Subject: Six-axis robot arm for spot welding and handling

We build car-body lines and need a floor-mounted six-axis industrial robot arm to carry welding guns and pressed parts. We expect to take 1,500 a year.

It must carry 205 kg and reach 2.80 m from its vertical axis to the wrist centre. The load's centre of gravity can lie up to 300 mm in front of the tool flange and 150 mm off the flange's centre. The arm must swing through at least 300 degrees, and also reach over its own back, because some cells have a rack behind the robot. The three main axes should reach at least 80 degrees a second and the wrist axes 100. At the flange it should return to a taught point within 0.1 mm.

Our floor plates have eight M24 threads on an 800 mm circle, in pairs 15 degrees apart on the diagonals. The base must stay within 1.1 x 0.85 m, and the robot under 1,600 kg for our lifting gear. Tools fit a flange to ISO 9409-1-160-11-M12. Our cabinets hold the drives and the stop circuit and supply the motors at up to 400 V. Their two floor cables must plug in low down at the rear.

The arm must hold its load when power fails. A fitter must be able to free one joint at a time from the robot itself. After a shutdown it must know its position without a reference run. Expect weld spatter, dust, and feet and dropped tools around the base.

The builder is an iron foundry with a machine shop and a sheet-metal bay. It has no gear grinder, and its lathes can't take castings close to a metre long.

## Design

**1. What the load asks of each joint**

The load weighs 205 x 9.81 = 2,011 N. I place the wrist centre 200 mm behind the flange, so the load acts up to √(500² + 150²) = 522 mm from axes 4 and 5. That is 1,050 N m, or about 1,090 with the tilting unit's own weight. Axis 6 sees 2,011 x 0.15 = 302 N m.

At full stretch the load alone puts 2,011 x 2.98 m = 5,990 N m on axis 2. With the arms I estimate 13,400 N m there, and 4,900 N m on axis 3.

**2. Link lengths and the reach over the back**

The shoulder is 320 mm ahead of axis 1 and 780 mm up. The lower arm is 1,280 mm long. The forearm lies 200 mm above the elbow, with the wrist 1,189.5 mm out. Axis 2 stops at 85 degrees, so the reach is 320 + 1,280 x sin 85° + √(200² + 1,189.5²) = 2,801 mm. A forearm 7 mm shorter would miss the 2.80 m by 6 mm.

A parallelogram could keep motor 3 and its reducer down at the shoulder. It would save about 93 kg x 9.81 x 1.28 m = 1,170 N m on axis 2, but such a linkage cannot fold through its dead point. With drive 3 at the elbow, axis 3 runs from -180 to +70 degrees. With the lower arm upright, the wrist centre then reaches 886 mm behind axis 1.

**3. Carrying the arm's weight without a larger drive**

The largest reducer I use gives 7,900 N m at a mean of 10 rpm, well short of 13,400. A counterweight 0.6 m behind the shoulder would need 8,400 / (9.81 x 0.6) = 1,430 kg, which breaks the mass limit.

I use three nested steel springs that pull on a 190 mm crank. They give 25 kN with the arm upright and 45 kN at +85 degrees, where the lever is 187 mm: 45 x 187 = 8,400 N m. At the worst angle the drive is left with an estimated 5,800 N m.

**4. Bought reducers on axes 1, 2, 3 and 6**

Spur trains here would need large ground wheels and separate main bearings. Cycloidal reducers bring their own bearings and leave less grinding to buy. The one on axis 1 is hollow, and a tube of 100 mm bore leads the cables through it.

| Axis | Static need, N m | Drive, rated / peak | Motor speed at top speed |
|---|---|---|---|
| 1 | inertia only | 4,850 / 11,400 | 3,170 rpm |
| 2 | 5,800 | 7,900 / 17,000 | 3,300 |
| 3 | 4,900 | 5,500 / 12,000 | 2,890 |
| 4 | 1,090 | 1,340 / 2,700 | 1,680 |
| 5 | 1,090 | 1,330 / 2,700 | 1,960 |
| 6 | 302 | 655 / 1,500 | 4,090 |

On axes 1 to 3 the reducer sets the rating: motor 2 could give 48 x 220 x 0.85 = 8,980 N m. On axes 4 to 6 the motor sets it. Axis 1 must swing 205 x 3.30² = 2,200 kg m² of load as well as the arms.

**5. A wrist that leaves room for cables**

Motors 4 to 6 could all sit behind the elbow and drive through nested shafts. Those shafts would fill the forearm and push the cables outside, into the spatter. I put motors 5 and 6 in the wrist, which costs axis 3 only about 150 N m. The forearm's spindle keeps a 58 mm bore for two 14 mm cables.

Axes 4 and 5 use spur gears beside the joint, at 59.4:1 and 98:1. Their last stages carry 1,340 / 0.130 = 10.3 kN on a 52 mm face and 1,330 / 0.098 = 13.6 kN on 40 mm. The gears are 16MnCr5, hobbed and case-hardened, with the flanks ground outside.

Forearm tube and spindle would be over 900 mm long in one piece, so they are two pieces joined by twelve M10 screws. Their bearings stand 363 mm apart. The load puts 2,011 x 1.474 / 0.363 = 8.2 kN on the rear one and 10.2 kN on the front.

**6. Iron for the arms, aluminium for the covers**

The links are ductile iron. Aluminium has about 0.4 of its stiffness and would need deeper sections for the same deflection. At 1,500 a year, patterns and cores pay, and they give closed boxes with oil rooms cast in. The shapes need draft, core openings and 3 mm of stock on machined faces. The gear covers and the wrist's cable cover are cast aluminium.

The shoulder joint has 21 M16 screws of class 12.9. Friction holds 21 x 118 kN x 0.15 x 0.136 m = 51 kN m against a peak of 17. At the floor, drive peak, springs and the shoulder's offset add up to about 28 kN m, or 4 x 28 / (8 x 0.8) = 17.5 kN on the worst M24.

**7. Stops, brakes and memory**

A steel pin under the frame meets a lug on the base just past ±170 degrees. Axes 2, 3 and 5 end on polyurethane dampers. Every motor has a spring-applied brake. Six buttons on the rear box each free one brake, from a 24 V rail that stays live while the drives are off. A battery keeps the resolver turn counts.

**8. One harness, plugged in behind the base**

Power and signal sockets sit in a welded steel box under a guard. The 30 mm trunk rises through axis 1, runs inside the lower arm and loops outside at shoulder and elbow. Four clamps hold it beyond axis 1, so shoulder and elbow bend or twist a free length.

**Making**

- Iron and aluminium castings: sand-cast, milled or turned, bearing seats bored and critical ones ground, most of them painted.
- Pins, trunnions, ear shaft, piston rod and tool disc: turned from 42CrMo4.
- Gears and pinion shafts: 16MnCr5, turned, hobbed, case-hardened, flanks ground outside.
- Box, guard, brackets and other sheet parts: laser-cut mild steel, bent where needed.
- Springs: hot-coiled 51CrV4, ends ground, shot-peened and preset.
- Bought: motors, four reducers, bearings, seals, dampers, clamps, sockets.

**Assembly and service**

1. Fit gearbox 1 to the frame and lower both on to the base. Add tube, connector box and motor 1.
2. Fit cradle, gearbox 2 and motor 2, then hang the lower arm.
3. Build forearm, arm housing, gears and drives 3 and 4 on the bench, and hang them at the elbow.
4. Build the wrist with drives 5 and 6 and bolt it on.
5. Press the springs home, hold the piston with four jack screws, pin both ends, then plug the jack holes.
6. Fit boards, battery, service cover and guard.

The harness is threaded before its clamps and covers close. Eight screws open the service cover to battery and boards. Thirteen plugs and one drain hose serve the oil.

**Check against the brief**

- Reach 2.80 m: met, 320 + 1,275 + √(200² + 1,189.5²) = 2,801 mm. Over the back: met.
- Payload 205 kg: every drive holds it statically. A fast full-load cycle may ask an estimated 7,600 N m rms of axis 2, close to its 7,900, and axis 3 needs 4,900 of its 5,500 just to hold: both must be worked out for the real cycles, then tested. Fatigue in the frame: missed. I estimate the stress at the worst place at three quarters of the iron's fatigue strength. That is a factor of 1.33 where a crack could drop the arm, and castings there want about 2. The stress must fall by a third, at some cost in mass; which walls have to grow, and by how much, must be worked out from the stresses of a full-load cycle. The model below has neither a stronger frame nor the stronger stops I ask for further down, and I can't release it before both are mended.
- Swing: met, 340 degrees.
- Speed: main axes 90 to 100 degrees a second, wrist 120 to 190. The motors' limits of 3,500, 2,000, 2,400 and 4,500 rpm allow that in bursts, not together with rated torque for long. Lifting the full load at 80 degrees a second takes about 5,800 / (220 x 0.85) = 31 N m at 2,930 rpm from motor 2, or 9.5 kW against 7.5 rated, and on axis 3 about 8.0 kW from the same type of motor: not shown until its peak curve is checked.
- Repeatability 0.1 mm: to be tested, and missed where a change of load turns the teeth over to their other flank. Play of up to 0.04 mm in the slow stages and 0.1 mm at the motors then adds up to 0.12 mm at the flange from axis 5 and 0.09 from axis 4. With an unchanged load the approach alone could do the same, so I ask that your controller brings both axes to a taught point slowly and always from the same side: the teeth then end on the same flank. Your answer isn't in yet. For a changed load the play itself must shrink; by how much in each stage has to be worked out.
- Mass under 1,600 kg: met, about 1,390 kg by my sum of the pieces, which leaves 210 for the stronger frame and stops. Weigh the first.
- Base: met, 991 x 757 mm over feet and guard. Floor pattern (eight holes on 800 mm, pairs 15 degrees apart), tool flange (eleven M12 on 160 mm), 400 V and sockets low at the rear (64 and 118 mm up): met.
- Holding, hand release, position memory: provided; test them on the first robot. The brakes' torque isn't specified yet: at rest motors 2 to 6 must hold 5,800 / 220 = 26, 25, 18, 11 and 2.3 N m. Sealing against dust and spatter, and the guard under a foot or a dropped tool: to be tested.

One weak spot I don't accept, and count as missed: the stops on axes 1, 2, 3 and 5 are sized for the drive's peak, not a full-speed crash. Pin, lug, dampers and seats must be made to stop the arms with the full load from top speed, and the pin may bend but not break; the load alone brings 205 x (3.30 x 1.75)² / 2 = 3,400 J on axis 1 and 205 x (2.98 x 1.57)² / 2 = 2,200 J on axis 2. The arms' own share, the stroke of the dampers and the forces on pin, lug and seats have still to be worked out.

Also open: axes 4 and 6 have no hard stop, so only the controller's limits keep axis 4 from twisting its cables too far, and nothing does while its brake is freed by hand. Axis 4 needs a trailing stop that allows its 600 degrees. Gear grinding depends on a supplier, and the spring maker must confirm peening, presetting and the fatigue life at 390 to 730 MPa. Long sheet parts need their edges brushed by hand. The frame's cheek and the wrist's neck are thick enough to hide shrinkage, so section or X-ray the first castings.

design.py (build123d, millimetres) builds the pieces and their assembly, and ends with product, the parts list, where each made piece names the folder of its shop programs. Its other words: bodies: what moves as one, the first standing still; joins: how the copies of a body hold; joints: a tree, each at 0 in the pose drawn; loops: pins that close a linkage; couples: gears, screws, belts and cables; springs: their two ends; cables: drawn only; order: each copy with the way it comes from, and how far; show: about six seconds of the product at work; stands: false if it is held, hung or bolted down; mounted: what a wall, door or bench holds; in_place: wound, tied or threaded where it sits; yearly: how many are made in a year; spec: the ratings, loads, sizes and flows of such a product; drives: what moves each axis; tools: tool points with their payload; unit: two parts of one bought reducer or screw; tolerances: datums, sizes and fits that matter, by piece. Part 1 of 5:

FILE: design.py
"""Six-axis industrial robot, 205 kg at 2.80 m.

Each link has its own frame, in which it stands as at calibration: x forward, y to the robot's left, z up.
Castings are drawn in their link's frame; round pieces and bought units stand on their own z axis.
A spot (u, v) across an axis is (y, z) across X, (x, z) across Y and (x, y) across Z.
"""
import math
from collections import namedtuple
from functools import cache

from build123d import *


Holes = namedtuple("Holes", "out spots level d depth thread sink_d sink reamed", defaults=(0, 0, 0, False))
Seat = namedtuple("Seat", "out at floor d depth")
Facing = namedtuple("Facing", "out level box")
LeadIn = namedtuple("LeadIn", "out at level d")
Slot = namedtuple("Slot", "out ends level width depth")
Rim = namedtuple("Rim", "out level circles grow", defaults=(0,))  # a face's outer edge, broken for the hand and the paint
Keyway = namedtuple("Keyway", "shaft_d width height length middle")
Bolts = namedtuple("Bolts", "out spots seat face size length")
Dowels = namedtuple("Dowels", "out spots face d length seat")
ShaftEnd = namedtuple("ShaftEnd", "out at level")
Slanted = namedtuple("Slanted", "place holes")
Gear = namedtuple("Gear", "module teeth shift start end backlash")
Bearing = namedtuple("Bearing", "bore d width")
Motor = namedtuple("Motor", "square corner flange pilot circle screw length shank socket kg")
Reducer = namedtuple("Reducer", "flange_d flange spigot_d spigot output_d output back bore")
Spring = namedtuple("Spring", "wire d coils free hand")
Leaf = namedtuple("Leaf", "circles holes folds", defaults=((), ()))
Fold = namedtuple("Fold", "at heading width angle leaf")
Sheet = namedtuple("Sheet", "thickness radius leaf")


def polar(r, angle, about=(0, 0)):
    return about[0] + r * math.cos(math.radians(angle)), about[1] + r * math.sin(math.radians(angle))


def ring(d, count, first=0, about=(0, 0), skip=()):
    return [polar(d / 2, first + k * 360 / count, about) for k in range(count) if k not in skip]


def rectangle(u0, v0, u1, v1, r=0):
    return [(u0, v0, r), (u1, v0, r), (u1, v1, r), (u0, v1, r)]


def flap(length, width, r=0):
    return [(0, -width / 2, 0), (length - r, r - width / 2, r), (length - r, width / 2 - r, r), (0, width / 2, 0)]


def there_and_back(*circles):
    return [*circles, *circles[-2:0:-1]]


def steps(start, *lands):
    """The (r, z) line of a stepped shaft or bore: each land is (diameter, where it ends)."""
    line = []
    for d, end in lands:
        line += [(d / 2, start), (d / 2, end)]
        start = end
    return line


# ---------------------------------------------------------------- axes and pose
SHOULDER = (320, 780)
LOWER_ARM_LENGTH = 1280
FOREARM_AXIS = (0, 200)
FOREARM_LENGTH = 1189.5
FLANGE_DISTANCE = 200
PAYLOAD = 205
POSE = {1: 31, 2: -21, 3: -43, 4: 0, 5: 0, 6: 0}
RANGE = {1: (-170, 170), 2: (-65, 85), 3: (-180, 70), 4: (-300, 300), 5: (-130, 130), 6: (-360, 360)}
SPEED = {1: 100, 2: 90, 3: 90, 4: 170, 5: 120, 6: 190}

# ---------------------------------------------------------------- shop sizes
SIDES = ("-Y", "+Y")
STOCK = 3
DRAFT = math.tan(math.radians(1.3))
PLAY = 0.06  # off the shaft or spigot
LIGHT_PRESS, SHANK_PRESS, PRESS, FIRM_PRESS = 0.02, 0.03, 0.04, 0.08
LEAD_IN, EDGE_BREAK, REAMER_STOP = 0.6, 0.5, 0.5
RELIEF_WIDTH, RELIEF_DEPTH = 4, 1.5
SLOT_FLOAT = 1  # each way, for one dowel of a pair
BACKLASH, MOTOR_BACKLASH = 0.015, 0.05  # off each tooth of the slow stages, and of the stage at a motor
PRESSURE_ANGLE = 25
PLUG_THREAD = 13.16  # G 1/4
PITCH = {3: 0.5, 4: 0.7, 5: 0.8, 6: 1, 8: 1.25, 10: 1.5, 12: 1.75, PLUG_THREAD: 1.337, 14: 1.5, 16: 2, 24: 3, 30: 2, 85: 2}
TAP_DRILL = {3: 2.5, 4: 3.3, 5: 4.2, 6: 5, 8: 6.8, 10: 8.5, 12: 10.2, PLUG_THREAD: 11.8, 14: 12.5, 16: 14, 30: 28}
CLEARANCE = {3: 3.4, 4: 4.5, 5: 5.5, 6: 6.6, 8: 9, 10: 11, 12: 13.5, 16: 17.5, 24: 30}
HEAD = {3: 5.5, 4: 7, 5: 8.5, 6: 10, 8: 13, 10: 16, 12: 18, 16: 24, 24: 36}
HEX_KEY = {3: 2.5, 4: 3, 5: 4, 6: 5, 8: 6, 10: 8, 12: 10, 16: 14, 24: 19}
LOCK_NUT = {6: (10, 5.2, 7)}  # ISO 7040: across flats, hexagon, whole height
SPOT_FACE = {4: 8, 6: 12, 8: 17, 10: 18, 12: 20, 16: 26, 24: 48}
TIE_HOLE = 6.6  # for cable ties and drains; the fixtures' screws go through them too
ZERO_SEAT = 6, 8  # each axis has a pair, one on either link: it stands at zero when a gauge's two pins enter both

# ---------------------------------------------------------------- bought units
MAIN_MOTOR = Motor(180, 228, 16, 130, 200, 12, 350, 28, 285, 35)
MOTOR_4 = Motor(142, 188, 14, 110, 165, 10, 235, 18, 175, 14)
MOTOR_5 = Motor(120, 156, 10, 95, 135, 8, 205, 18, 148, 10)
MOTOR_6 = Motor(100, 132, 10, 80, 115, 8, 170, 14, 145, 6)
ANGLED_SOCKET = 58, 20  # motor 6 has an M17 socket on its cover that faces its flange: distance from the shaft, diameter
PILOT_LENGTH, SHAFT_END, SHANK_LENGTH, SOCKET_HEIGHT, CORD = 9, 14, 30, 12, 3
# Each pinion's shank is keyed (DIN 6885) and pressed into its motor's hollow shaft.
SHANK_KEY = {d: Keyway(d, width, height, 22, 0) for d, width, height in ((MAIN_MOTOR.shank, 8, 7), (MOTOR_4.shank, 6, 6), (MOTOR_6.shank, 5, 5))}
REDUCER_1 = Reducer(460, 62, 380, 36, 340, 72, 44, 130)
REDUCER_2 = Reducer(395, 40, 350, 60, 320, 65, 100, 0)
REDUCER_3 = Reducer(325, 35, 280, 35, 256, 60, 76, 0)
REDUCER_6 = Reducer(190, 20, 152, 22, 124, 48, 30, 0)
CENTRE_GEAR_D, CENTRE_HUB_D, INPUT_GEAR_D = 296, 170, {1: 43, 2: 36, 3: 36, 6: 22}
CENTRE_BEARING = 182, -39, -29  # the ball race on the centre gear's hub: diameter, from, to
RATIO = {"centre gear": 28, "pinion 1": 6.8, 2: 220, 3: 192.75, 6: 129}
REGISTER = 4  # depth of the recess that centres a reducer's output
FOREARM_BEARING = Bearing(140, 190, 32)
SPINDLE_BEARING = Bearing(100, 150, 32)
TILT_BEARING = Bearing(100, 140, 20)
SHAFT_BEARING = Bearing(25, 52, 15)
PINION_BEARING = Bearing(17, 23, 12)
CRADLE_BEARING = Bearing(55, 100, 21)
EAR_BEARING = Bearing(40, 80, 23)
FOREARM_SEAL = Bearing(170, 200, 15)
# Axis 4's front bearing is greased for life between the forearm seal and the grease seal; the tunnel seal keeps the oil with the gears and the rear bearing.
GREASE_SEAL, TUNNEL_SEAL = Bearing(140, 170, 12), Bearing(110, 130, 12)
SEAL_SLEEVE, SEAL_RING = Bearing(160, FOREARM_SEAL.bore, 18), Bearing(SPINDLE_BEARING.bore, TUNNEL_SEAL.bore, 30)  # hardened tracks, ground without lead
SPINDLE_SEAL = Bearing(75, 95, 10)
TILT_SEAL = Bearing(100, 120, 8)
TUBE_SEAL = Bearing(110, 130, 12)
EAR_SEAL = Bearing(50, 68, 8)
ROD_SEAL = Bearing(50, 62, 7)
ROD_BUSH = Bearing(50, 55, 30)
SHIM, FLOOR_WASHER = Bearing(100.2, 120, 1), Bearing(25, 44, 4)
LIP_SQUEEZE, RUBBER_PRESS, CAP_D, CAP_HEIGHT, CRADLE_CAP_HEIGHT = 0.7, 0.5, 40, 7, 10
SET_SCREW, JACK_PLUG, NIPPLE_THREAD, HOSE_NIPPLE, HOSE_D = 16, 12, 14, 30, 12
TRUNK_D, BRANCH_D, WRIST_CABLE_D, EARTH_D = 30, 18, 14, 5
BASE_CABLES, CABLE_SQUEEZE = (TRUNK_D, BRANCH_D, BRANCH_D), 0.4
CLAMP, CLAMP_PITCH, CLAMP_SQUEEZE = (59, 30, 42), 40, 1  # DIN 3015-1, size 4
CABLE_TIE_AT = (-238, 100, -5)  # it holds the two wrist cables together under the gear case
LUG_GAUGE, LUG_BARREL = 1, (10, 0, 14)

# ---------------------------------------------------------------- gear shafts' seats and glands
# Nothing is set at assembly. The seats are bored in one set-up with the dowel holes; the ground pinions are graded by tooth thickness, and picked
# to each housing's measured centres for 0.02 to 0.04 of play.
SHAFT_BOSS_R, SHAFT_RELIEF, END_FLOAT = 37, (44, 2), 0.3
GLAND_D, GLAND_CIRCLE, GLAND_HOLE, GLAND_PITCH, GLAND_LIP = 128, 116, 50, 18, 6


def seat_for(bearing):
    return bearing.d - LIGHT_PRESS


# ---------------------------------------------------------------- base
BASE_PARTING, BASE_SEAT, BASE_PLATE = 22, 210, 183
BASE_SKIN = [(0, BASE_PARTING, 0), (342, BASE_PARTING, 0), (338, 134, 14), (300, 143, 10), (250, 200, 12), (232, BASE_SEAT + REGISTER, 8), (0, BASE_SEAT + REGISTER, 0)]
BASE_ROOM = [(0, -30, 0), (330, -30, 0), (326, 124, 8), (294, 131, 14), (244, BASE_PLATE, 30), (80, BASE_PLATE, 5), (78, 260, 0), (0, 260, 0)]
BASE_RIB_COUNT = 24
BASE_RIB = [(135, rectangle(278, -27, 314, 27, 8)), (188, rectangle(246, -19, 277, 19, 8))]
FOOT_ANGLES = (45, 135, 225, 315)
FOOT_TOP, FOOT_PAD = 55, rectangle(360, -84, 436, 84, 30)
FOOT_PLATE = [(290, -108, 5), (436, -100, 25), (480, -52, 25), (480, 52, 25), (436, 100, 25), (290, 108, 5)]
FOOT_BLOCK = [(FOOT_TOP - 8, rectangle(280, -97, 428, 97, 9)), (141, rectangle(280, -94, 348, 94, 9))]
FOOT_POCKET = [(150, rectangle(358, -80, 520, 80, 16)), (FOOT_TOP, rectangle(361, -77, 517, 77, 16))]
FOOT_TIE_R = 456
FLOOR_CIRCLE, FLOOR_SEAT = 800, FOOT_TOP - 2
REAR_FACE, REAR_TOP, REAR_HALF = -385, 204, 192
TUNNEL_MOUTH, TUNNEL = rectangle(-144, 50, 100, 172, 22), rectangle(-175, 37, 175, 180, 14)
STOP_RADIUS, STOP_LUG_TOP = 290, 262
STOP_LUG = rectangle(-STOP_RADIUS - 28, -23, -STOP_RADIUS + 28, 23, 8)
DRAIN_AT, DRAIN_BOSS = (0, 174), rectangle(228, -33, 324, 33, 10)
DRAIN_PORT_R = 100  # in the underside of gearbox 1
ZERO_LUG, ZERO_LUG_TOP = rectangle(-11, 236, 11, 262, 4), 232
BOX_HALF, BOX_HEIGHT, BOX_DEPTH, BOX_MIDDLE, BOX_SCREW_Y = 160, 156, 128, 116, 179
BOX_GAUGE, GUARD_GAUGE, BRACKET_GAUGE, STRAP_GAUGE = 2.66, 3.04, 4.76, 6.35
# The heads of the rivet nuts stop the service cover when its sponge gasket is squeezed by a third
GASKET_GAUGE, RIVET_NUT, RIVET_HEAD = 3, (7, 17), (11, 2)  # diameter and length
BULKHEAD_AT = BOX_DEPTH - BOX_GAUGE
GUARD_REAR, GUARD_HALF, GUARD_SIDE, GUARD_TIE = -612, 252, (-586, -448, 176), (-535, -126)
# on the rear wall of the connector box, on its service cover, and on the bulkhead behind that cover
POWER_SOCKET_AT, SIGNAL_SOCKET_AT, SERVICE_AT = (-84, 2), (-118, -52), (65, 0)
SOCKET_FLANGE, BACKSHELL, SERVICE_HOLE, SERVICE_LAND, SERVICE_RIM = 6, 36, (134, 110), 12, 21
BATTERY_AT, BOX_EARTH_AT, BASE_EARTH_AT = (SERVICE_AT[0], -25), (80, 45), (114, 45)
SOCKET_OUTLETS = [(POWER_SOCKET_AT[0] + u, POWER_SOCKET_AT[1]) for u in (-14, 13, 35)]
ENTRY_AT, ENTRY, ENTRY_HOLE = (-65, POWER_SOCKET_AT[1]), (148, 84, 17), (112, 64)  # the wired power socket passes through the hole
BRAKE_BOARD, BRAKE_BOARD_AT = (130, 44), (SERVICE_AT[0], 30)
MEASURING_BOARD, MEASURING_BOARD_AT = (122, 86), (69, -10)
BOARD_GAUGE, BOARD_MARGIN, STANDOFF, POST, BUTTON_PITCH, BUTTON_Y = 1.6, 5, 12, 8, 17, 8
BUTTONS = [((k - 2.5) * BUTTON_PITCH, BUTTON_Y) for k in range(6)]

# ---------------------------------------------------------------- frame
FRAME_BOTTOM = BASE_SEAT + REDUCER_1.output
DECK_TOP, PLATFORM_TOP = 400, 420
MOTOR_1_ANGLE = 105
MOTOR_1_AT = polar(170, MOTOR_1_ANGLE)
DECK_SKIN = [(0, FRAME_BOTTOM - STOCK, 0), (240, FRAME_BOTTOM - STOCK, 0), (246, 345, 30), (214, DECK_TOP, 25), (0, DECK_TOP, 0)]
DECK_ROOM = [(0, 230, 0), (187, 230, 0), (187, 296, 0), (194, 303, 0), (196, 324, 6), (231, 330, 8), (231, 343, 12), (206, 382, 14), (0, 382, 0)]
# Towards the cheek the gear room's wall grows from 14 to 48, under a roof of 28
DECK_HAUNCH, DECK_HAUNCH_AT = [(0, 220, 0), (262, 220, 0), (262, 372, 30), (0, 372, 0)], (-64, -10)
TUBE_WELL = [(0, DECK_TOP - 1, 0), (85, DECK_TOP - 1, 16), (85, 700, 0), (0, 700, 0)]
BUTTRESS, BUTTRESS_R = [(-60, 390, 0), (97, 390, 0), (97, 600, 0), (90, 600, 0), (77, 424, 100), (-60, 396, 0)], 104
NOSE_FILLET = [(230, 288, 0), (239, 288, 0), (246, 338, 40), (320, 360, 0), (230, 360, 0)]
PLATFORM = rectangle(-308, -437, -90, 50, 16)
CORBEL = [(FRAME_BOTTOM + 4, rectangle(-165, -250, -25, 20, 14)), (392, rectangle(-304, -433, -96, 46, 14))]
PLATFORM_POCKET = rectangle(-284, -320, -122, -68, 22)
CORBEL_ROOM = [(304, rectangle(-164, -251, -60, 0, 10)), (PLATFORM_TOP + 30, rectangle(-355, -503, -60, 0, 10))]
CHEEK_FACE, CHEEK_BACK, MOTOR_2_FACE = -45, 96, 92
CHEEK = [(-10, 345, 6), (200, 335, 10), (328, 358, 12), (345, 432, 80), (440, 552, 120), (542, 620, 14), (500, 720, 10), (330, 900, 10), (140, 905, 12), (78, 858, 14), (84, 500, 150)]
BARREL = [(0, CHEEK_FACE - STOCK - 3, 0), (212, CHEEK_FACE - STOCK - 3, 6), (215, 40, 40), (170, CHEEK_BACK + 8, 20), (132, CHEEK_BACK + 8, 6), (124, MOTOR_2_FACE + STOCK, 4), (0, MOTOR_2_FACE + STOCK, 0)]
BARREL_ROOM = [(0, -110, 0), (172, -110, 0), (172, -22, 0), (180, -11, 0), (200, -8, 8), (201, 36, 28), (164, 86, 10), (138, 86, 0), (118, 62, 0), (62, 62, 0), (62, 150, 0), (0, 150, 0)]
BARREL_PADS = [polar(189, angle, SHOULDER) for angle in (30, 150)]  # the vise grips here
WINDOW = [(98, 404, 18), (262, 404, 18), (262, 492, 14), (300, 500, 14), (290, 556, 30), (190, 596, 60), (106, 672, 12)]
CHEEK_RECESS = [(332, 470, 8), (420, 566, 6), (322, 558, 8)]
CHEEK_POCKET = [(278, 408, 8), (322, 408, 8), (328, 440, 12), (316, 478, 8), (278, 478, 8)]
FRAME_RIB = [(-40, 288, 2), (20, 288, 20), (340, 410, 70), (496, 606, 5), (482, 618, 5), (328, 426, 55), (-40, 300, 2)]
FRAME_RIB_PLAN = [(-60, -262, 5), (70, -252, 150), (330, -108, 150), (540, -100, 5), (540, 0, 5), (-60, 0, 5)]
NOSE_BOTTOM = 352
STOP_PAD_RADIUS, STOP_PAD_R, STOP_PAD_ANGLES = 240, 20, (90, 53)  # on the lower arm
DAMPER_D, DAMPER_HEIGHT, DAMPER_Y, DAMPER_STUD = 50, 20, -108, 10
STOP_PAD_ENDS = [polar(STOP_PAD_RADIUS, angle - end, SHOULDER) for angle, end in zip(STOP_PAD_ANGLES, RANGE[2])]
DAMPER_SEATS = [(x, round(z - STOP_PAD_R - DAMPER_HEIGHT - 1)) for x, z in STOP_PAD_ENDS]
DAMPER_POSTS = [[(80, 700, 4), (98, 700, 4), (106, 790, 60), (128, DAMPER_SEATS[0][1], 1), (77, DAMPER_SEATS[0][1], 1)],
                [(408, 506, 4), (549, DAMPER_SEATS[1][1] - 12, 6), (549, DAMPER_SEATS[1][1], 1), (462, DAMPER_SEATS[1][1], 10), (408, 570, 10)]]
STOP_PIN_D, STOP_PIN_SEAT = 48, 50
STOP_PIN = [*steps(0, (40, 8)), *steps(60, (STOP_PIN_D - PLAY, 178))]
TUBE_END, TUBE_TOP, TUBE_BORE, TUBE_TRACK = -194, 8, 100, 30
# A cone leads the tube into its seal, whose track is hardened and ground
PROTECTION_TUBE = [(52, TUBE_END), *steps(TUBE_END + 8, (TUBE_SEAL.bore - PLAY, 0), (134, TUBE_TOP))], steps(TUBE_END, (TUBE_BORE, TUBE_TOP))
TUBE_OUTLETS, TUBE_INSERT, TUBE_GROMMET = [(0, -12), (-22, 20), (6, 27)], 20, Bearing(88, TUBE_BORE, 14)
TUBE_GROOVE = -9
FRAME_BRACKET_AT, FRAME_BRACKET_LEAN = (38, -190), 47

# ---------------------------------------------------------------- balancer and cradle
PIVOT, BALANCER_Y = (-349, 638), -194
CRANK = 190
CRANK_ANGLE = math.degrees(math.atan2(PIVOT[1] - SHOULDER[1], PIVOT[0] - SHOULDER[0]))
EAR_AT = polar(CRANK, CRANK_ANGLE)
EAR_POSED = polar(CRANK, CRANK_ANGLE - POSE[2], SHOULDER)
ROD_REACH = math.dist(PIVOT, EAR_POSED)
CRADLE_INSIDE, CRADLE_OUTSIDE, CRADLE_BEARING_AT = 199, 238, 205
CRADLE_FLOAT = 0.5  # the outer rings slide in their seats, so that the ear alone places the balancer sideways
CRADLE = [(-296, PLATFORM_TOP + 3, 6), (-104, PLATFORM_TOP + 7, 10), (-110, 570, -110), (*PIVOT, 58), (-420, 420, -115)]
CRADLE_BOSSES = [(-322, 558), (-273, 558), (-296, 500), (-245, 500)]
BALANCER_REAR, BALANCER_FRONT, SPRING_SEAT, TRUNNION_FACE = -152, 405, 374, 194
BALANCER_SKIN = [(0, BALANCER_REAR - STOCK, 0), (196, BALANCER_REAR - STOCK, 0), (195, -112, 14), (167, -96, 14), (167, 368, 22), (154, 382, 6), (150, 398, 10), (102, 400, 0), (100, BALANCER_FRONT + STOCK, 0), (0, BALANCER_FRONT + STOCK, 0)]
LIFTING_BOSS = [(88, 0, 22), (112, 0, 22)]
BALANCER_BORE, BALANCER_MOUTH, GUIDE_D, BALANCER_FLATS = 316, 322, 90, 178
END_PLATE = steps(-12, (384, 0), (BALANCER_MOUTH - 0.2, 4)), steps(-12, (CAP_D, -4), (214, 0), (306, 4))
GUIDE = steps(-110, (80, -28), (GUIDE_D - PLAY, 0), (188, 12)), steps(-110, (ROD_BUSH.d, -80), (52, -25), (ROD_BUSH.d, 5), (ROD_SEAL.d, 12))
ROD_THREAD, EAR_NECK, EAR_NECK_R, EAR_R, EAR_HALF, ROD_LENGTH = 30, 70, 23, 52, 24, 524
ROD = steps(-46, (ROD_THREAD, 0), (ROD_BUSH.bore - PLAY, ROD_LENGTH))
PISTON_FACE, SPRING_STEP = -32, 5  # each spring stands on a step of its own at both ends
# Together 25 kN with the lower arm upright and 45 kN at +85 degrees, at 390 to 730 MPa in the preset bar, with the least gaps of EN 13906-1
OUTER_SPRING, MIDDLE_SPRING, INNER_SPRING = NEST = Spring(29, 300, 6.9, 745, "right"), Spring(23, 234, 9.2, 755, "left"), Spring(18, 180, 12.2, 755, "right")
SPRING_SPIGOTS = [(spring.d - 2 * spring.wire - 2, PISTON_FACE + n * SPRING_STEP) for n, spring in enumerate(NEST, 1)]
PISTON = steps(-44, (OUTER_SPRING.d, PISTON_FACE), *SPRING_SPIGOTS, (72, 0)), steps(-44, (ROD_THREAD, 0))
PISTON_AT = ROD_REACH - EAR_NECK - ROD_LENGTH
SPRING_LENGTH = SPRING_SEAT - PISTON_AT - PISTON_FACE
FORK_NEAR, FORK_FAR, FORK_R, FORK_GAP = -284, -140, 45, 28
EAR_SHAFT = steps(-50, (EAR_BEARING.bore + LIGHT_PRESS, EAR_BEARING.width / 2), (EAR_SEAL.bore + PRESS, BALANCER_Y - FORK_NEAR), (66, BALANCER_Y - FORK_NEAR + 6))
EAR_SPACER = steps(0, (EAR_SEAL.bore, 13)), steps(0, (EAR_BEARING.bore + 0.2, 13))
EAR_COVER = steps(0, (seat_for(EAR_BEARING) + FIRM_PRESS, 12.5)), steps(0, (72, 3), (EAR_SEAL.d, 12.5))
PIVOT_PIN_D, PIVOT_PIN_FLOOR = 48, 164
PIVOT_PIN = steps(PIVOT_PIN_FLOOR + 1, (PIVOT_PIN_D + FIRM_PRESS, TRUNNION_FACE), (CRADLE_BEARING.bore + LIGHT_PRESS / 2, CRADLE_BEARING_AT + CRADLE_BEARING.width), (64, 230))

# ---------------------------------------------------------------- lower arm
ELBOW = (0, LOWER_ARM_LENGTH)
ARM_WALL, ARM_PARTING, ARM_EAVES, ARM_CREST, ARM_BEVEL, CREST_SHIFT = 11, -208, -290, -358, 95, 26
ARM = [(0, 0, 168), (-120, 215, 375), (*ELBOW, 155), (-540, 400, -450)]
SHOULDER_FACE = CHEEK_FACE - REDUCER_2.output
HUB_FACE = -105
ELBOW_FACE = HUB_FACE - REDUCER_3.output
ARM_SIDE = [(-238, -200, 0), (-140, -200, 0), (-148, 300, 300), (-182, 720, 300), (-182, 1460, 0), (-220, 1460, 0), (-390, 950, 0), (-390, 420, 0)]
SHOULDER_HUB_R, SHOULDER_RECESS, ELBOW_RECESS, HUB_FLOOR = 172, 153, 137, 25
# The wall of the elbow's recess runs on through the arm as a bulkhead, which leads the hub's twist into the box; the harness passes through its window
ELBOW_BULKHEAD = [(0, -400, 0), (ELBOW_RECESS + ARM_WALL, -400, 0), (ELBOW_RECESS + ARM_WALL, -196, 10), (190, -192, 0), (190, -150, 0), (0, -150, 0)]
BULKHEAD_WINDOW = rectangle(-54, -298, 78, -222, 34)
ARM_BOSSES = [[(37, 253)], [(125, 231)], [(42, 558), (69, 558)], [(119, 757)], [(6, 1024)], [(38, 1028), (66, 1029)], [(95, 1043)], [(-4, 186)]]
STRAPS, STRAP_PITCH = [((88, 266), -14), ((48, 1061), 12)], 92  # middle and slant of each pair of screws that holds a cable clamp in the arm
STRAP_SEAT = -305
ARM_DISH = [(-122, 1092, 4), (-92, 1122, 4), (-128, 1156, 4)]
BUMPER_AT, BUMPER_SEAT = (ARM_PARTING, 700), 218
# A striker on the arm housing meets a damper on either end of a rib, just past both ends of axis 3's range
STRIKER_ANGLES, OVERRUN = (38, 68), 2
STRIKER = [(172, -177, 4), (209, -177, 4), (210, -124, 30), (228, -80, 0), (172, -80, 0)]
STOP_RIB = [(168, -200, 3), (210, -200, 3), (209, -150, 3), (169, -150, 3)]
ELBOW_DAMPER, ELBOW_DAMPER_AT = (40, 30, 20), (189, -165)  # radius and y of its middle
ELBOW_STOPS = STRIKER_ANGLES[0] - RANGE[3][1] - OVERRUN, STRIKER_ANGLES[1] - RANGE[3][0] + OVERRUN - 360

# ---------------------------------------------------------------- arm housing and axis 4
HOUSING_FRONT, CASE_FRONT, CASE_SPLIT, CASE_FLOOR, COVER_REAR, MOTOR_3_FACE = 250, -140, -255, -153, -292, 50
WHEEL_4, PINION_4 = Gear(2.5, 104, -0.3, 4, 56, BACKLASH), Gear(2.5, 14, 0.3, 2, 58, BACKLASH)
IDLER_4, MOTOR_PINION_4 = Gear(1.5, 136, 0, 66, 88, MOTOR_BACKLASH), Gear(1.5, 17, 0, 65, 90, MOTOR_BACKLASH)
GEARS_4_ZERO, IDLER_4_ANGLE = -163, -15


def centres(a, b):
    return a.module * (a.teeth + b.teeth) / 2


IDLER_4_AT = polar(centres(WHEEL_4, PINION_4), IDLER_4_ANGLE, FOREARM_AXIS)
MOTOR_4_AT = polar(centres(IDLER_4, MOTOR_PINION_4), 45, IDLER_4_AT)
MOTOR_4_TURN = 30
GEAR_CASE = [(*FOREARM_AXIS, 172), (*IDLER_4_AT, 136), (*MOTOR_4_AT, 110)]
CASE_SHOULDER = [(*FOREARM_AXIS, 158), *GEAR_CASE[1:]]
CASE_RIM = 24
HOUSING_TUBE = [(0, CASE_FLOOR, 0), (150, CASE_FLOOR, 0), (146, CASE_FRONT + 12, 10), (120, CASE_FRONT + 36, 30), (110, 130, 60), (119, 160, 30), (119, 232, 4), (113, 236, 2), (112, HOUSING_FRONT + STOCK, 0), (0, HOUSING_FRONT + STOCK, 0)]
HOUSING_TUNNEL = [(0, -170, 0), (72, -170, 0), (72, -134, 0), (61, -134, 0), (61, -109, 2), (103, -109, 12), (98, 130, 60), (104, 177, 8), (81, 180, 2), (81, 203, 0), (92, 203, 0), (92, 300, 0), (0, 300, 0)]
# Shaft 4's front bearing lies behind wheel 4 and goes in first. An anvil backs its inner ring through this bore while the shaft is pressed in, and a cap shuts it
ANVIL_BORE, ANVIL_BORE_AT, ANVIL_BORE_DEPTH = CAP_D, GEARS_4_ZERO + SHAFT_BEARING.width + SHAFT_RELIEF[1], 36
TUNNEL_SEAL_AT, SEAL_RING_AT, GREASE_SEAL_AT = -127, -130, 197
HOUSING_HUB = [(0, HUB_FACE - STOCK, 0), (168, HUB_FACE - STOCK, 0), (169, -58, 20), (135, -8, 30), (131, MOTOR_3_FACE + STOCK, 8), (0, MOTOR_3_FACE + STOCK, 0)]
HUB_ROOM = [(0, -160, 0), (137, -160, 0), (137, -91, 0), (143, -84, 2), (143, -65, 3), (119, -60, 5), (118, 32, 15), (62, 32, 4), (62, 110, 0), (0, 110, 0)]
HUB_WALL = [(0, -130, 0), (182, -130, 0), (182, -74, 6), (156, -68, 4), (155, -52, 6), (131, -47, 6), (130, 130, 0), (0, 130, 0)]
HOUSING_WEB = [(60, -100, 20), (208, -5, 14), (238, 28, 12), (222, 68, 10), (205, 90, 12), (225, 170, 10), (-150, 170, 10), (-150, 40, 20)]
RAIL, RAIL_TOP = rectangle(-96, -42, 112, 42, 14), 332
BRACKET_PAD, BRACKET_PAD_Y = rectangle(152, 236, 222, 296, 10), -118
SPLITTER, SPLITTER_AT, SPLITTER_PAD_Y = (84, 70, 56), (186, 180), 120
CASE_BOSS, CASE_BOSS_ANGLE, FLUTE_END = rectangle(-203, -14, -157, 14, 6), 220, -222
SPINDLE_JOINT, SPINDLE_END, SPINDLE_BORE, NUT_THREAD = 180, -288, 58, 85
SPINDLE_NECK_R, SPINDLE_FLANGE_BACK = 46, SPINDLE_JOINT - 28
# The lock nut holds the wheel on the spindle's shoulder; the shim between wheel and rear cone is picked for 5 kN of preload.
WHEEL_4_BORE, WHEEL_4_HUB = 92, 46
SPINDLE = steps(SPINDLE_END, (SPINDLE_SEAL.bore, -226), (NUT_THREAD, GEARS_4_ZERO - WHEEL_4_HUB + 1), (WHEEL_4_BORE + FIRM_PRESS, GEARS_4_ZERO - SHIM.width), (SPINDLE_BEARING.bore + LIGHT_PRESS, SEAL_RING_AT + SEAL_RING.width),
                (106, -92), (2 * SPINDLE_NECK_R, SPINDLE_FLANGE_BACK), (138, SPINDLE_JOINT), (90 - PLAY, SPINDLE_JOINT + 5))
# The neck runs into the flange with a turned fillet of two radii, which ends inside the screws' heads
SPINDLE_FILLET = [(SPINDLE_NECK_R + r, SPINDLE_FLANGE_BACK + x, radius) for r, x, radius in ((0, -18, 0), (0, -6, 20), (3.5, 0, 2), (10, 0, 0), (-6, 5, 0))]
SPINDLE_KEY, SHAFT_4_KEY = Keyway(WHEEL_4_BORE, 25, 14, 40, GEARS_4_ZERO - 23), Keyway(30, 8, 7, 28, 74)  # DIN 6885

# ---------------------------------------------------------------- forearm
WRIST_JOINT, FRONT_BEARING_AT, SLEEVE_AT = 637, 200, 234
FOREARM_REAR = steps(SPINDLE_JOINT, (FOREARM_BEARING.bore + LIGHT_PRESS, FRONT_BEARING_AT + FOREARM_BEARING.width), (156, SLEEVE_AT), (SEAL_SLEEVE.bore + FIRM_PRESS, SLEEVE_AT + SEAL_SLEEVE.width), (SEAL_SLEEVE.d, 260))
SLEEVE = steps(0, (SEAL_SLEEVE.d, SEAL_SLEEVE.width)), steps(0, (SEAL_SLEEVE.bore, SEAL_SLEEVE.width))
FOREARM_WAIST = [(86, 264, 0), (88, 490, 30), (82, 515, 30), (84, 613, 4), (90, 619, 0)]
FOREARM_FRONT = steps(619, (232, WRIST_JOINT), (160 - PLAY, WRIST_JOINT + 5))
FOREARM_ROOM = [(0, 130, 0), (42, 130, 0), (42, 235, 20), (72, 290, 30), (72, 480, 30), (69, 515, 30), (69, 690, 0), (0, 690, 0)]
HATCH, HATCH_FACE, HATCH_WINDOW = [(352, 0, 53), (428, 0, 53)], -90, [(358, 0, 36), (416, 0, 36)]
FOREARM_BOSS = [(544, 0, 15), (564, 0, 15)]

# ---------------------------------------------------------------- wrist, about its centre
WRIST_REAR = WRIST_JOINT - FOREARM_LENGTH
FORK_HALF, FORK_ROOT, WRIST_HALF, GEAR_FLOOR, GEARS_5_ZERO, MOTOR_5_FACE = 102, 230, 158, -113, -124, -97
# At the rated torque the flanks of the last stages of axes 4 and 5 bear under 1100 MPa, and at the peak their roots 520.
WHEEL_5, PINION_5B = Gear(4, 49, -0.2, 4, 44, BACKLASH), Gear(4, 16, 0.2, 2, 46, BACKLASH)
WHEEL_5B, PINION_5A = Gear(2.5, 80, -0.2, 46, 70, BACKLASH), Gear(2.5, 15, 0.2, 44, 71, BACKLASH)
WHEEL_5A, MOTOR_PINION_5 = Gear(1.5, 102, 0, 3, 19, MOTOR_BACKLASH), Gear(1.5, 17, 0, 2, 21, MOTOR_BACKLASH)
SHAFT_5B_AT = (-centres(WHEEL_5, PINION_5B), 0)
SHAFT_5A_AT = (SHAFT_5B_AT[0] - centres(WHEEL_5B, PINION_5A), 0)
MOTOR_5_AT = (SHAFT_5A_AT[0] - centres(WHEEL_5A, MOTOR_PINION_5), 0)
SHAFT_4_SPAN, SHAFT_5_SPAN = GEARS_4_ZERO - CASE_SPLIT, 73
SHAFT_5A_KEY, SHAFT_5B_KEY = Keyway(28, 8, 7, 16, 16), Keyway(44, 12, 8, 22, 58.5)  # DIN 6885
PINION_4_KEY, PINION_5_KEY = (SHANK_KEY[motor.shank]._replace(middle=face) for motor, face in ((MOTOR_4, GEARS_4_ZERO - CASE_FRONT), (MOTOR_5, GEARS_5_ZERO - MOTOR_5_FACE)))
HOUSING_END, COVER_4_END = ShaftEnd("-X", IDLER_4_AT, GEARS_4_ZERO), ShaftEnd("+X", IDLER_4_AT, CASE_SPLIT - END_FLOAT)
WRIST_ENDS, COVER_5_ENDS = ([ShaftEnd(out, at, level) for at in (SHAFT_5A_AT, SHAFT_5B_AT)] for out, level in (("-Y", GEARS_5_ZERO), ("+Y", GEARS_5_ZERO - SHAFT_5_SPAN - END_FLOAT)))
TIP_ROOM = 3  # milled round the wheels that come near a cast wall
WRIST = there_and_back((-6, 0, 133), (-110, 0, 138), (-380, 0, 88))
WRIST_RIM, COVER_EAVES, COVER_CREST, COVER_FLOOR, CABLE_COVER_CREST = 24, -198, -220, -200, 186
COVER_CROWN = there_and_back((-6, 0, 66), (-110, 0, 67), (-380, 0, 50))
COVER_DIMPLE = [(-150, -8, 3)]
WRIST_NECK = [(0, WRIST_REAR - STOCK, 0), (116, WRIST_REAR - STOCK, 0), (115, -430, 100), (112, -200, 0), (0, -200, 0)]
WRIST_ROOM = [(0, -610, 0), (77, -610, 0), (77, -520, 10), (105, -490, 20), (103, -244, 8), (0, -244, 0)]
TILT_BEARING_AT, SEAL_BOSS, TRUNNION_SEAT, TILT_INSIDE, TILT_FACE, MOTOR_6_FACE, TILT_FLOOR = 106, 96, 89, 70, 112, 55, 77
TILT_EAR_R = 64
TILT_EARS = [(0, 0, TILT_EAR_R), *((106, side * (TILT_EAR_R - 7), 7) for side in (-1, 1))]  # they keep their full width into the barrel
# A damper on either flank of the driven ear meets a wedge on the fork's cheek, just past both ends of axis 5's range
WRIST_DAMPER, WRIST_DAMPER_AT = (40, 25, 16), (86, -81)
WEDGE_ANGLE, WEDGE_FLANK, WEDGE_LENGTH, WEDGE_TOP = RANGE[5][1] + OVERRUN, 48, 52, -68
WEDGE_TIP = (-(TILT_EAR_R - DRAFT * FORK_HALF + WRIST_DAMPER[2]) / math.sin(math.radians(WEDGE_ANGLE)), 0)
WEDGE = [(*WEDGE_TIP, 5), (*polar(WEDGE_FLANK, WEDGE_ANGLE, WEDGE_TIP), 8), (WEDGE_TIP[0] - WEDGE_LENGTH, 0, 25), (*polar(WEDGE_FLANK, -WEDGE_ANGLE, WEDGE_TIP), 8)]
TRUNNION_PILOT, TRUNNION_BORE, TRUNNION_HEAD = 96, 44, 112
SPINDLE_LINER = Bearing(44, 50, SPINDLE[-1][1] - SPINDLE_END - 4)
TRUNNION_GROMMET, SPINDLE_GROMMET = Bearing(WRIST_CABLE_D, TRUNNION_BORE, 12), Bearing(SPINDLE_LINER.d - RUBBER_PRESS, SPINDLE_BORE, 14)
TRUNNION_GROMMET_AT = 105
DOWEL_POSITION = 0.015  # of the dowel holes in trunnion and tilt housing, to their pilot: each pair is reamed in one set-up
SHIM_AT = TILT_BEARING_AT + TILT_BEARING.width  # the shims are picked to preload both bearings
TRUNNION_TOP = SHIM_AT + 6
TRUNNION = ([*steps(TRUNNION_SEAT, (TRUNNION_PILOT - PLAY, TRUNNION_SEAT + REGISTER + 1)), *steps(SEAL_BOSS + 3, (TILT_BEARING.bore + LIGHT_PRESS, SHIM_AT + SHIM.width), (TRUNNION_HEAD - PLAY, TRUNNION_TOP))],
            steps(TRUNNION_SEAT, (TRUNNION_BORE, TRUNNION_TOP)))  # a cone leads it into its seal
DISC_SEAT = TILT_FACE + REDUCER_6.output - FLANGE_DISTANCE
TOOL_DISC = steps(DISC_SEAT - REGISTER, (140, -31), (200, 0)), steps(DISC_SEAT - REGISTER, (REDUCER_6.output_d, DISC_SEAT), (CAP_D, -10), (100, 0))  # ISO 9409-1-160-11-M12
DISC_CAP_AT = -18  # the cap holds gearbox 6's oil, below the tool's pilot
DIAMOND_LAND = 2  # the disc's pilot centres it, and one pin, relieved along the radius, sets its angle
TOOL_CIRCLE, DISC_CIRCLE, TRUNNION_CIRCLE = 160, 78, 74


# ---------------------------------------------------------------- screwed joints, each in the frame of its link
# Screws are class 12.9. They, the set screws and the rod's two threads get a sealing threadlocker, and the faces of covers, hatch, gland plate,
# reducer outputs and trunnions get flange sealant; neither these nor the oil are drawn
def motor_bolts(motor, out, at, face, length, turn=0):
    return Bolts(out, ring(motor.circle, 4, 45 + turn, at), face + int(out[0] + "1") * motor.flange, face, motor.screw, length)


def board_spots(board, at=(0, 0)):
    return [(at[0] + i * (board[0] / 2 - BOARD_MARGIN), at[1] + k * (board[1] / 2 - BOARD_MARGIN)) for i in (-1, 1) for k in (-1, 1)]


def mirrored(spots):
    return [*spots, *((u, -v) for u, v in spots if v)]


FLOOR_BOLTS = Bolts("+Z", [polar(FLOOR_CIRCLE / 2, a + side) for a in FOOT_ANGLES for side in (-7.5, 7.5)], FLOOR_SEAT + FLOOR_WASHER.width, 0, 24, 65)  # 100 long, drawn as far as they stand out under the feet
CARRIER_1_BOLTS = Bolts("-Z", ring(280, 15), BASE_PLATE + 2, BASE_SEAT, 16, 50)
CASE_1_BOLTS = Bolts("-Z", ring(424, 16, 3.75), FRAME_BOTTOM - 45, FRAME_BOTTOM, 16, 70)
MOTOR_1_BOLTS = motor_bolts(MAIN_MOTOR, "+Z", MOTOR_1_AT, DECK_TOP + 1, 30, MOTOR_1_ANGLE)
TUBE_BOLTS = Bolts("+Z", ring(123, 3, 45), DECK_TOP + 6, DECK_TOP - 2, 5, 16)
CRADLE_BOLTS = Bolts("+Z", [(x, BALANCER_Y + y) for x in (-268, -180) for y in (-150, 150)], PLATFORM_TOP + 26, PLATFORM_TOP, 16, 50)
CRADLE_DOWELS = Dowels("+Z", [(-224, y) for _, y in CRADLE_BOLTS.spots[:2]], PLATFORM_TOP, 12, 30, 16)
FRAME_BRACKET_BOLTS = Bolts("+Z", [(FRAME_BRACKET_AT[0] + x, FRAME_BRACKET_AT[1] + 26) for x in (-16, 16)], DECK_TOP + 3 + BRACKET_GAUGE, DECK_TOP + 3, 8, 16)
CASE_2_BOLTS = Bolts("-Y", ring(375, 20, 9, SHOULDER), CHEEK_FACE - REDUCER_2.flange, CHEEK_FACE, 12, 60)
MOTOR_2_BOLTS = motor_bolts(MAIN_MOTOR, "+Y", SHOULDER, MOTOR_2_FACE, 30)
SHOULDER_BOLTS = Bolts("-Y", ring(272, 30, 0, skip=(4, 9, 14, 15, 16, 17, 18, 24, 25)), SHOULDER_FACE - HUB_FLOOR, SHOULDER_FACE, 16, 50)
ELBOW_BOLTS = Bolts("-Y", ring(220, 24, 0, ELBOW, skip=(6, 14, 22)) + [spot for first in (8, 30, 52) for spot in ring(164, 3, first, ELBOW)], ELBOW_FACE - HUB_FLOOR, ELBOW_FACE, 16, 50)
STRAP_BOLTS = Bolts("-Y", [spot for at, slant in STRAPS for spot in ring(STRAP_PITCH, 2, slant, at)], -346, STRAP_SEAT, 6, 50)
CASE_3_BOLTS = Bolts("-Y", ring(304, 16, 11.25), HUB_FACE - REDUCER_3.flange, HUB_FACE, 12, 55)
MOTOR_3_BOLTS = motor_bolts(MAIN_MOTOR, "+Y", (0, 0), MOTOR_3_FACE, 30)
MOTOR_4_BOLTS = motor_bolts(MOTOR_4, "+X", MOTOR_4_AT, CASE_FRONT, 25, MOTOR_4_TURN)
COVER_4_ANGLES = range(90, 271, 36)
COVER_4_SPOTS = [*(polar(160, a, FOREARM_AXIS) for a in COVER_4_ANGLES), *(polar(124, a, IDLER_4_AT) for a in (-85, -40)), *(polar(98, a, MOTOR_4_AT) for a in (-15, 35, 85)), (120, 351)]
COVER_4_BOLTS = Bolts("-X", COVER_4_SPOTS, CASE_SPLIT - 11, CASE_SPLIT, 8, 25)
COVER_4_DOWELS = Dowels("-X", [polar(160, 144, FOREARM_AXIS), polar(98, 10, MOTOR_4_AT)], CASE_SPLIT, 8, 30, 12)
REAR_GLAND_BOLTS = Bolts("-X", ring(GLAND_CIRCLE, 4, 45, FOREARM_AXIS), COVER_REAR + 2 - GUARD_GAUGE, COVER_REAR + 2, 5, 12)
FRONT_GLAND_BOLTS = Bolts("+X", ring(GLAND_CIRCLE, 4, 45), FOREARM_FRONT[-1][1] + GUARD_GAUGE, FOREARM_FRONT[-1][1], 5, 12)
ELBOW_BRACKET_BOLTS = Bolts("-Y", [(172, 278), (202, 278)], BRACKET_PAD_Y - BRACKET_GAUGE, BRACKET_PAD_Y, 8, 16)
SPLITTER_BOLTS = Bolts("+Y", [(SPLITTER_AT[0] + x, SPLITTER_AT[1]) for x in (-33, 33)], SPLITTER_PAD_Y + 10, SPLITTER_PAD_Y, 6, 20)
SPINDLE_BOLTS = Bolts("-X", ring(118, 12, 15), SPINDLE_FLANGE_BACK, SPINDLE_JOINT, 10, 45)
HATCH_BOLTS = Bolts("-Y", [(310, 0), (465, 11), (465, -11)], HATCH_FACE - GUARD_GAUGE, HATCH_FACE, 6, 12)
WRIST_BOLTS = Bolts("-X", ring(206, 20, 0, skip=(0, 5, 10, 15)), WRIST_REAR - 18, WRIST_REAR, 12, 35)
COVER_5_SPOTS = mirrored([(114, 0), (102, 52), (66, 96), (42, 110), (18, 118), (-34, 121), (-86, 124), (-140, 121), (-230, 104), (-296, 92), (-360, 80), (-406, 70), (-439, 46), (-451, 23), (-455, 0)])
COVER_5_BOLTS = Bolts("-Y", COVER_5_SPOTS, -WRIST_HALF - 32, -WRIST_HALF, 8, 45)
COVER_5_DOWELS = Dowels("-Y", [(86, 76), (-328, -87)], -WRIST_HALF, 8, 30, 12)
CABLE_COVER_BOLTS = Bolts("+Y", mirrored([(102, 52), (-34, 121), (-230, 104), (-439, 46)]), WRIST_HALF + 7, WRIST_HALF, 6, 16)
MOTOR_5_BOLTS = motor_bolts(MOTOR_5, "+Y", MOTOR_5_AT, MOTOR_5_FACE, 20)
WHEEL_5_BOLTS = Bolts("-Y", ring(TRUNNION_CIRCLE, 12, skip=(0, 6)), -147, -TRUNNION_SEAT, 12, 75)
WHEEL_5_DOWELS = Dowels("-Y", ring(TRUNNION_CIRCLE, 2), -TRUNNION_SEAT, 12, 70, 12)
TRUNNION_BOLTS = Bolts("+Y", WHEEL_5_BOLTS.spots, TRUNNION_TOP, TRUNNION_SEAT, 12, 60)
MOTOR_6_BOLTS = motor_bolts(MOTOR_6, "-X", (0, 0), MOTOR_6_FACE, 20)
CASE_6_BOLTS = Bolts("+X", ring(168, 12, 15), TILT_FACE + REDUCER_6.flange, TILT_FACE, 8, 35)
DISC_BOLTS = Bolts("+Z", ring(DISC_CIRCLE, 12, skip=(0, 6)), -21, DISC_SEAT, 10, 35)
DISC_DOWELS = Dowels("+Z", ring(DISC_CIRCLE, 1), DISC_SEAT, 10, 30, 14)
END_PLATE_BOLTS = Bolts("-X", ring(356, 20, 0, skip=(19, 0, 1, 9, 10, 11)), BALANCER_REAR - 12, BALANCER_REAR, 12, 30)
GUIDE_BOLTS = Bolts("+X", ring(160, 8, 22.5), BALANCER_FRONT + 12, BALANCER_FRONT, 8, 25)
BOX_BOLTS = Bolts("-X", [(y, BOX_MIDDLE + z) for y in (-BOX_SCREW_Y, BOX_SCREW_Y) for z in (-45, 45)], REAR_FACE - BOX_GAUGE, REAR_FACE, 6, 16)
SERVICE_SPOTS = [(SERVICE_AT[0] + i * (SERVICE_HOLE[0] / 2 + SERVICE_LAND), k * (SERVICE_HOLE[1] / 2 + SERVICE_LAND)) for i in (-1, 0, 1) for k in (-1, 0, 1) if i or k]
SERVICE_BOLTS = Bolts("-Z", SERVICE_SPOTS, -RIVET_HEAD[1] - BOX_GAUGE, -RIVET_HEAD[1], 5, 16)
ENTRY_BOLTS = Bolts("+Z", [(ENTRY_AT[0] + u, ENTRY_AT[1] + v) for u in (-66, 66) for v in (-24, 24)], BOX_DEPTH + ENTRY[2], BOX_DEPTH, 5, 30)
GUARD_BOLTS = Bolts("+Z", [(-358, y) for y in (-150, -60, 60, 150)], REAR_TOP + GUARD_GAUGE, REAR_TOP, 8, 16)
CLAMP_BOLTS = Bolts("+Z", ring(CLAMP_PITCH, 2), CLAMP[2], 0, 6, 55)
STRAP_CLAMP_BOLTS = CLAMP_BOLTS._replace(length=50)
DAMPER_BOLTS = Bolts("+Z", ring(22, 2), 5, 0, 6, 16)

POWER_SOCKET_BOLTS = Bolts("-Z", [(POWER_SOCKET_AT[0] + u, POWER_SOCKET_AT[1] + v) for u in (-46, 46) for v in (-25, 25)], 0, BOX_GAUGE, 4, 10)
SIGNAL_SOCKET_BOLTS = Bolts("-Z", ring(38, 4, 45, SIGNAL_SOCKET_AT), 0, BOX_GAUGE, 4, 10)
BATTERY_BOLTS = Bolts("+Z", ring(72, 2, 0, BATTERY_AT), POST + 3, POST, 5, 10)
BOX_EARTH = Bolts("-Z", [BOX_EARTH_AT], BOX_DEPTH - POST - LUG_GAUGE, BOX_DEPTH - POST, 5, 8)
BASE_EARTH = Bolts("-X", [(BASE_EARTH_AT[0], BOX_MIDDLE + BASE_EARTH_AT[1])], REAR_FACE - BOX_GAUGE - LUG_GAUGE, REAR_FACE, 5, 12)
BRAKE_BOARD_BOLTS = Bolts("+Z", board_spots(BRAKE_BOARD, BRAKE_BOARD_AT), STANDOFF + BOARD_GAUGE, STANDOFF, 3, 8)
BOARD_BOLTS = Bolts("-Z", board_spots(MEASURING_BOARD, MEASURING_BOARD_AT), BOX_DEPTH - STANDOFF - BOARD_GAUGE, BOX_DEPTH - STANDOFF, 3, 8)


# ================================================================ features
def sign(out):
    return int(out[0] + "1")


def point(axis, at, level):
    u, v = at
    return Vector({"X": (level, u, v), "Y": (u, level, v), "Z": (u, v, level)}[axis[-1]])


def way(out):
    return point(out, (0, 0), sign(out))


def on(out, at=(0, 0), level=0):
    """The place on a face, with z along its outward normal and x along u."""
    return Plane(point(out, at, level), point(out, (1, 0), 0), way(out)).location


def rounded(corners):
    """The circles (u, v, r) that round a counter-clockwise polygon's corners; hollow ones have r below zero."""
    circles = []
    for before, (u, v, r), after in zip(corners[-1:] + corners, corners, corners[1:] + corners):
        a, b = Vector(before[0] - u, before[1] - v).normalized(), Vector(after[0] - u, after[1] - v).normalized()
        centre = Vector(u, v) + ((a + b) * (r / abs(a.cross(b).Z)) if r else Vector())
        circles.append((centre.X, centre.Y, math.copysign(r, b.cross(a).Z)))
    return circles


def belt(circles, axis="Z", level=0, grow=0):
    """Lines and arcs laid like a belt, counter-clockwise, round the circles."""
    circles = [(u, v, r + grow) for u, v, r in circles]
    if len(circles) == 1:
        return [Edge.make_circle(circles[0][2], Plane(on("+" + axis, circles[0][:2], level)))]
    pairs = list(zip(circles, circles[1:] + circles))
    normals = [math.degrees(math.atan2(b[1] - a[1], b[0] - a[0]) - math.acos((a[2] - b[2]) / math.dist(a[:2], b[:2]))) for a, b in pairs]
    rim = lambda circle, angle: point(axis, polar(circle[2], angle, circle), level)
    edges = []
    for (a, b), arrives, leaves in zip(pairs, normals[-1:] + normals, normals):
        if a[2]:
            sweep = (leaves - arrives) % math.copysign(360, a[2])
            edges.append(Edge.make_three_point_arc(rim(a, arrives), rim(a, arrives + sweep / 2), rim(a, leaves)))
        edges.append(Edge.make_line(rim(a, leaves), rim(b, leaves)))
    return edges


def outline(circles, axis="Z", level=0, grow=0):
    return Wire(belt(circles, axis, level, grow))


def wall_between(low, high):
    """A plane between parallel lines, a cone between like arcs on one axis, else a ruled face."""
    parallel = all((low % t - high % t).length < 1e-7 for t in (0, 1))
    if parallel and low.geom_type == GeomType.LINE:
        return Face(Wire.make_polygon([low @ 0, low @ 1, high @ 1, high @ 0]))
    if parallel and (high.arc_center - low.arc_center).cross(low.normal()).length < 1e-6:
        about = Axis(low.arc_center, (low @ 0 - low.arc_center).cross(low % 0))
        return Face.revolve(Edge.make_line(low @ 0, high @ 0), min(math.degrees(low.length / low.radius), 360), about)
    return Face.make_surface_from_curves(low, high)


def edges_at(shape, axis, level):
    return [e for e in shape.edges() if all(abs((e @ t).dot(way("+" + axis)) - level) < 1e-3 for t in (0, 0.4, 1))]


def lofted(axis, rows):
    """A ruled body through rows (level, circles, grow, radius of the edge there)."""
    belts = [belt(circles, axis, level, grow) for level, circles, grow, _ in rows]
    walls = [wall_between(*pair) for low, high in zip(belts, belts[1:]) for pair in zip(low, high)]
    body = Solid(Shell([Face(Wire(belts[0])), *walls, Face(Wire(belts[-1]))]))
    for level, _, _, radius in rows:
        if radius:
            body = body.fillet(radius, edges_at(body, axis, level))
    return body


def drafted(circles, axis, start, end, parting=None, edge=(0, 0)):
    """A pad that is widest at the parting, or else at its start."""
    parting = start if parting is None else parting
    levels = [(start, edge[0]), *([(parting, 0)] if min(start, end) < parting < max(start, end) else []), (end, edge[1])]
    return lofted(axis, [(level, circles, -DRAFT * abs(level - parting), radius) for level, radius in levels])


def stacked(rows, edge=0):
    """A body through level rectangles (z, corners), with its corners and the edge of its last level rounded."""
    body = lofted("Z", [(z, [(u, v, 0) for u, v, _ in corners], 0, 0) for z, corners in rows])
    body = body.fillet(rows[0][1][0][2], [e for e in body.edges() if abs((e % 0).Z) > 0.01])
    return body.fillet(edge, edges_at(body, "Z", rows[-1][0])) if edge else body


def prism(circles, axis, start, end, grow=0):
    return Solid.extrude(Face(outline(circles, axis, start, grow)), point(axis, (0, 0), end - start))


def rod(d, start, end, axis="Z", at=(0, 0)):
    return Solid.make_cylinder(d / 2, abs(end - start), Plane(on("+" + axis[-1], at, min(start, end))))


def revolved(corners, axis="Z", at=(0, 0)):
    """A body of revolution from its half section (r, level, corner radius)."""
    section = Face(outline(rounded([(*c, 0)[:3] for c in corners]), "Y"))
    return Solid.revolve(section, 360, Axis.Z).transform_shape(Plane(on("+" + axis, at)).reverse_transform)


def swept(corners, at, start, end):
    """A part of a ring about y, from its section (r, y, corner radius) and two angles from +x towards +z."""
    return Pos(at[0], 0, at[1]) * Rot(0, -end, 0) * Solid.revolve(Face(outline(rounded(corners))), end - start, Axis.Y)


def chamfered(outer, inner=None, lead_in=LEAD_IN):
    """The closed half section of a turned piece, with a lead-in on every square outside corner."""
    line = outer + (inner or [(0, outer[0][1]), (0, outer[-1][1])])[::-1]
    section = []
    for before, here, after in zip(line[-1:] + line, line, line[1:] + line):
        a, b = Vector(*before[:2]) - Vector(*here[:2]), Vector(*after[:2]) - Vector(*here[:2])
        if here[0] and b.cross(a).Z > 0 and abs(a.dot(b)) < 1e-6 and min(a.length, b.length) > 2 * lead_in:
            section += [(here[0] + side.X * lead_in, here[1] + side.Y * lead_in) for side in (a.normalized(), b.normalized())]
        else:
            section.append(here)
    return section


def turn(outer, inner=None, lead_in=LEAD_IN):
    with BuildSketch(Plane.XZ) as section:
        Polygon(*chamfered(outer, inner, lead_in), align=None)
    revolve(section.sketch, Axis.Z)


def cut(*bodies):
    add(list(bodies), mode=Mode.SUBTRACT)


def blend(builder, body, radius):
    """Adds a body, and fillets the edges where it meets what is there."""
    add(body)
    fillet(builder.edges(Select.NEW), radius)


def blind_bosses(bolts, start, end):
    """The bosses in an oil room that keep a ring of tapped holes blind."""
    return [drafted([(*at, bolts.size + 1)], bolts.out[1], start, end) for at in bolts.spots]


def clear(bolts, sink=0):
    return Holes(bolts.out, bolts.spots, bolts.seat, CLEARANCE[bolts.size], abs(bolts.seat - bolts.face) + 1, 0, SPOT_FACE[bolts.size] if sink else 0, sink)


def tapped(bolts, through=0):
    pitch = PITCH[bolts.size]
    thread = math.ceil((through or bolts.length - abs(bolts.seat - bolts.face)) + 2 * pitch)
    return Holes(bolts.out, bolts.spots, bolts.face, bolts.size, math.ceil(thread + (0 if through else 2 * pitch)), thread)


def dowel_seats(dowels):
    """The blind holes into which the dowels are pressed."""
    return Holes(dowels.out, dowels.spots, dowels.face, dowels.d - LIGHT_PRESS, dowels.seat + 1, reamed=True)


def dowel_holes(dowels, top=None, depth=0):
    """The holes that slide over the dowels: blind from the joint's face, or right through from the top."""
    holes = Holes(dowels.out, dowels.spots, top, dowels.d + LIGHT_PRESS, (depth or dowels.length - dowels.seat) + 2, reamed=True)
    return turned_round(holes, dowels.face) if top is None else holes


def slot_and_hole(dowels):
    """A blind slot for the first dowel and a hole for the second. The slot points at the hole:
    it takes up the scatter of their distance, and an aluminium cover's growth against the iron."""
    far, near = dowels.spots
    hole = dowel_holes(dowels._replace(spots=[near]))
    ends = ring(2 * SLOT_FLOAT, 2, math.degrees(math.atan2(near[1] - far[1], near[0] - far[0])), far)
    return Slot(hole.out, ends, hole.level, hole.d, hole.depth - 1), hole


def zero_seat(out, at, level):
    return Holes(out, [at], level, *ZERO_SEAT, reamed=True)


def shaft_boss(end, floor):
    return lofted(end.out[1], [(floor, [(*end.at, SHAFT_BOSS_R)], 3, 0), (end.level + sign(end.out) * STOCK, [(*end.at, SHAFT_BOSS_R)], 0, 0)])


def shaft_seats(*ends):
    """A boss's face, the seat of its bearing, and the relief that leaves a shoulder for the outer ring alone."""
    for out, at, level in ends:
        d, depth = SHAFT_RELIEF
        yield Seat(out, at, level, 2 * SHAFT_BOSS_R + 8, 2 * STOCK)
        yield from bore(out, at, level, SHAFT_BEARING.d, SHAFT_BEARING.width)
        yield Seat(out, at, level - sign(out) * (SHAFT_BEARING.width + depth), d, depth)


def tip_room(out, at, gear, floor):
    """The clearance cut round a wheel of axis 5, from the joint of its cover down."""
    return Seat(out, at, floor, round(tip_d(gear) + 2 * TIP_ROOM), abs(floor + WRIST_HALF) + STOCK)


def turned_round(holes, level):
    """The same through holes, drilled from the other side."""
    return holes._replace(out="+-"[sign(holes.out) > 0] + holes.out[1], level=level)


def seen_from(place, bolts):
    """A screwed joint in the frame of a round piece that stands at place."""
    local = lambda at, level: (place.inverse() * Pos(point(bolts.out, at, level))).position
    seat, face = (round(local((0, 0), level).Z, 3) for level in (bolts.seat, bolts.face))
    return bolts._replace(out="+Z" if seat > face else "-Z", spots=[tuple(local(at, 0))[:2] for at in bolts.spots], seat=seat, face=face)
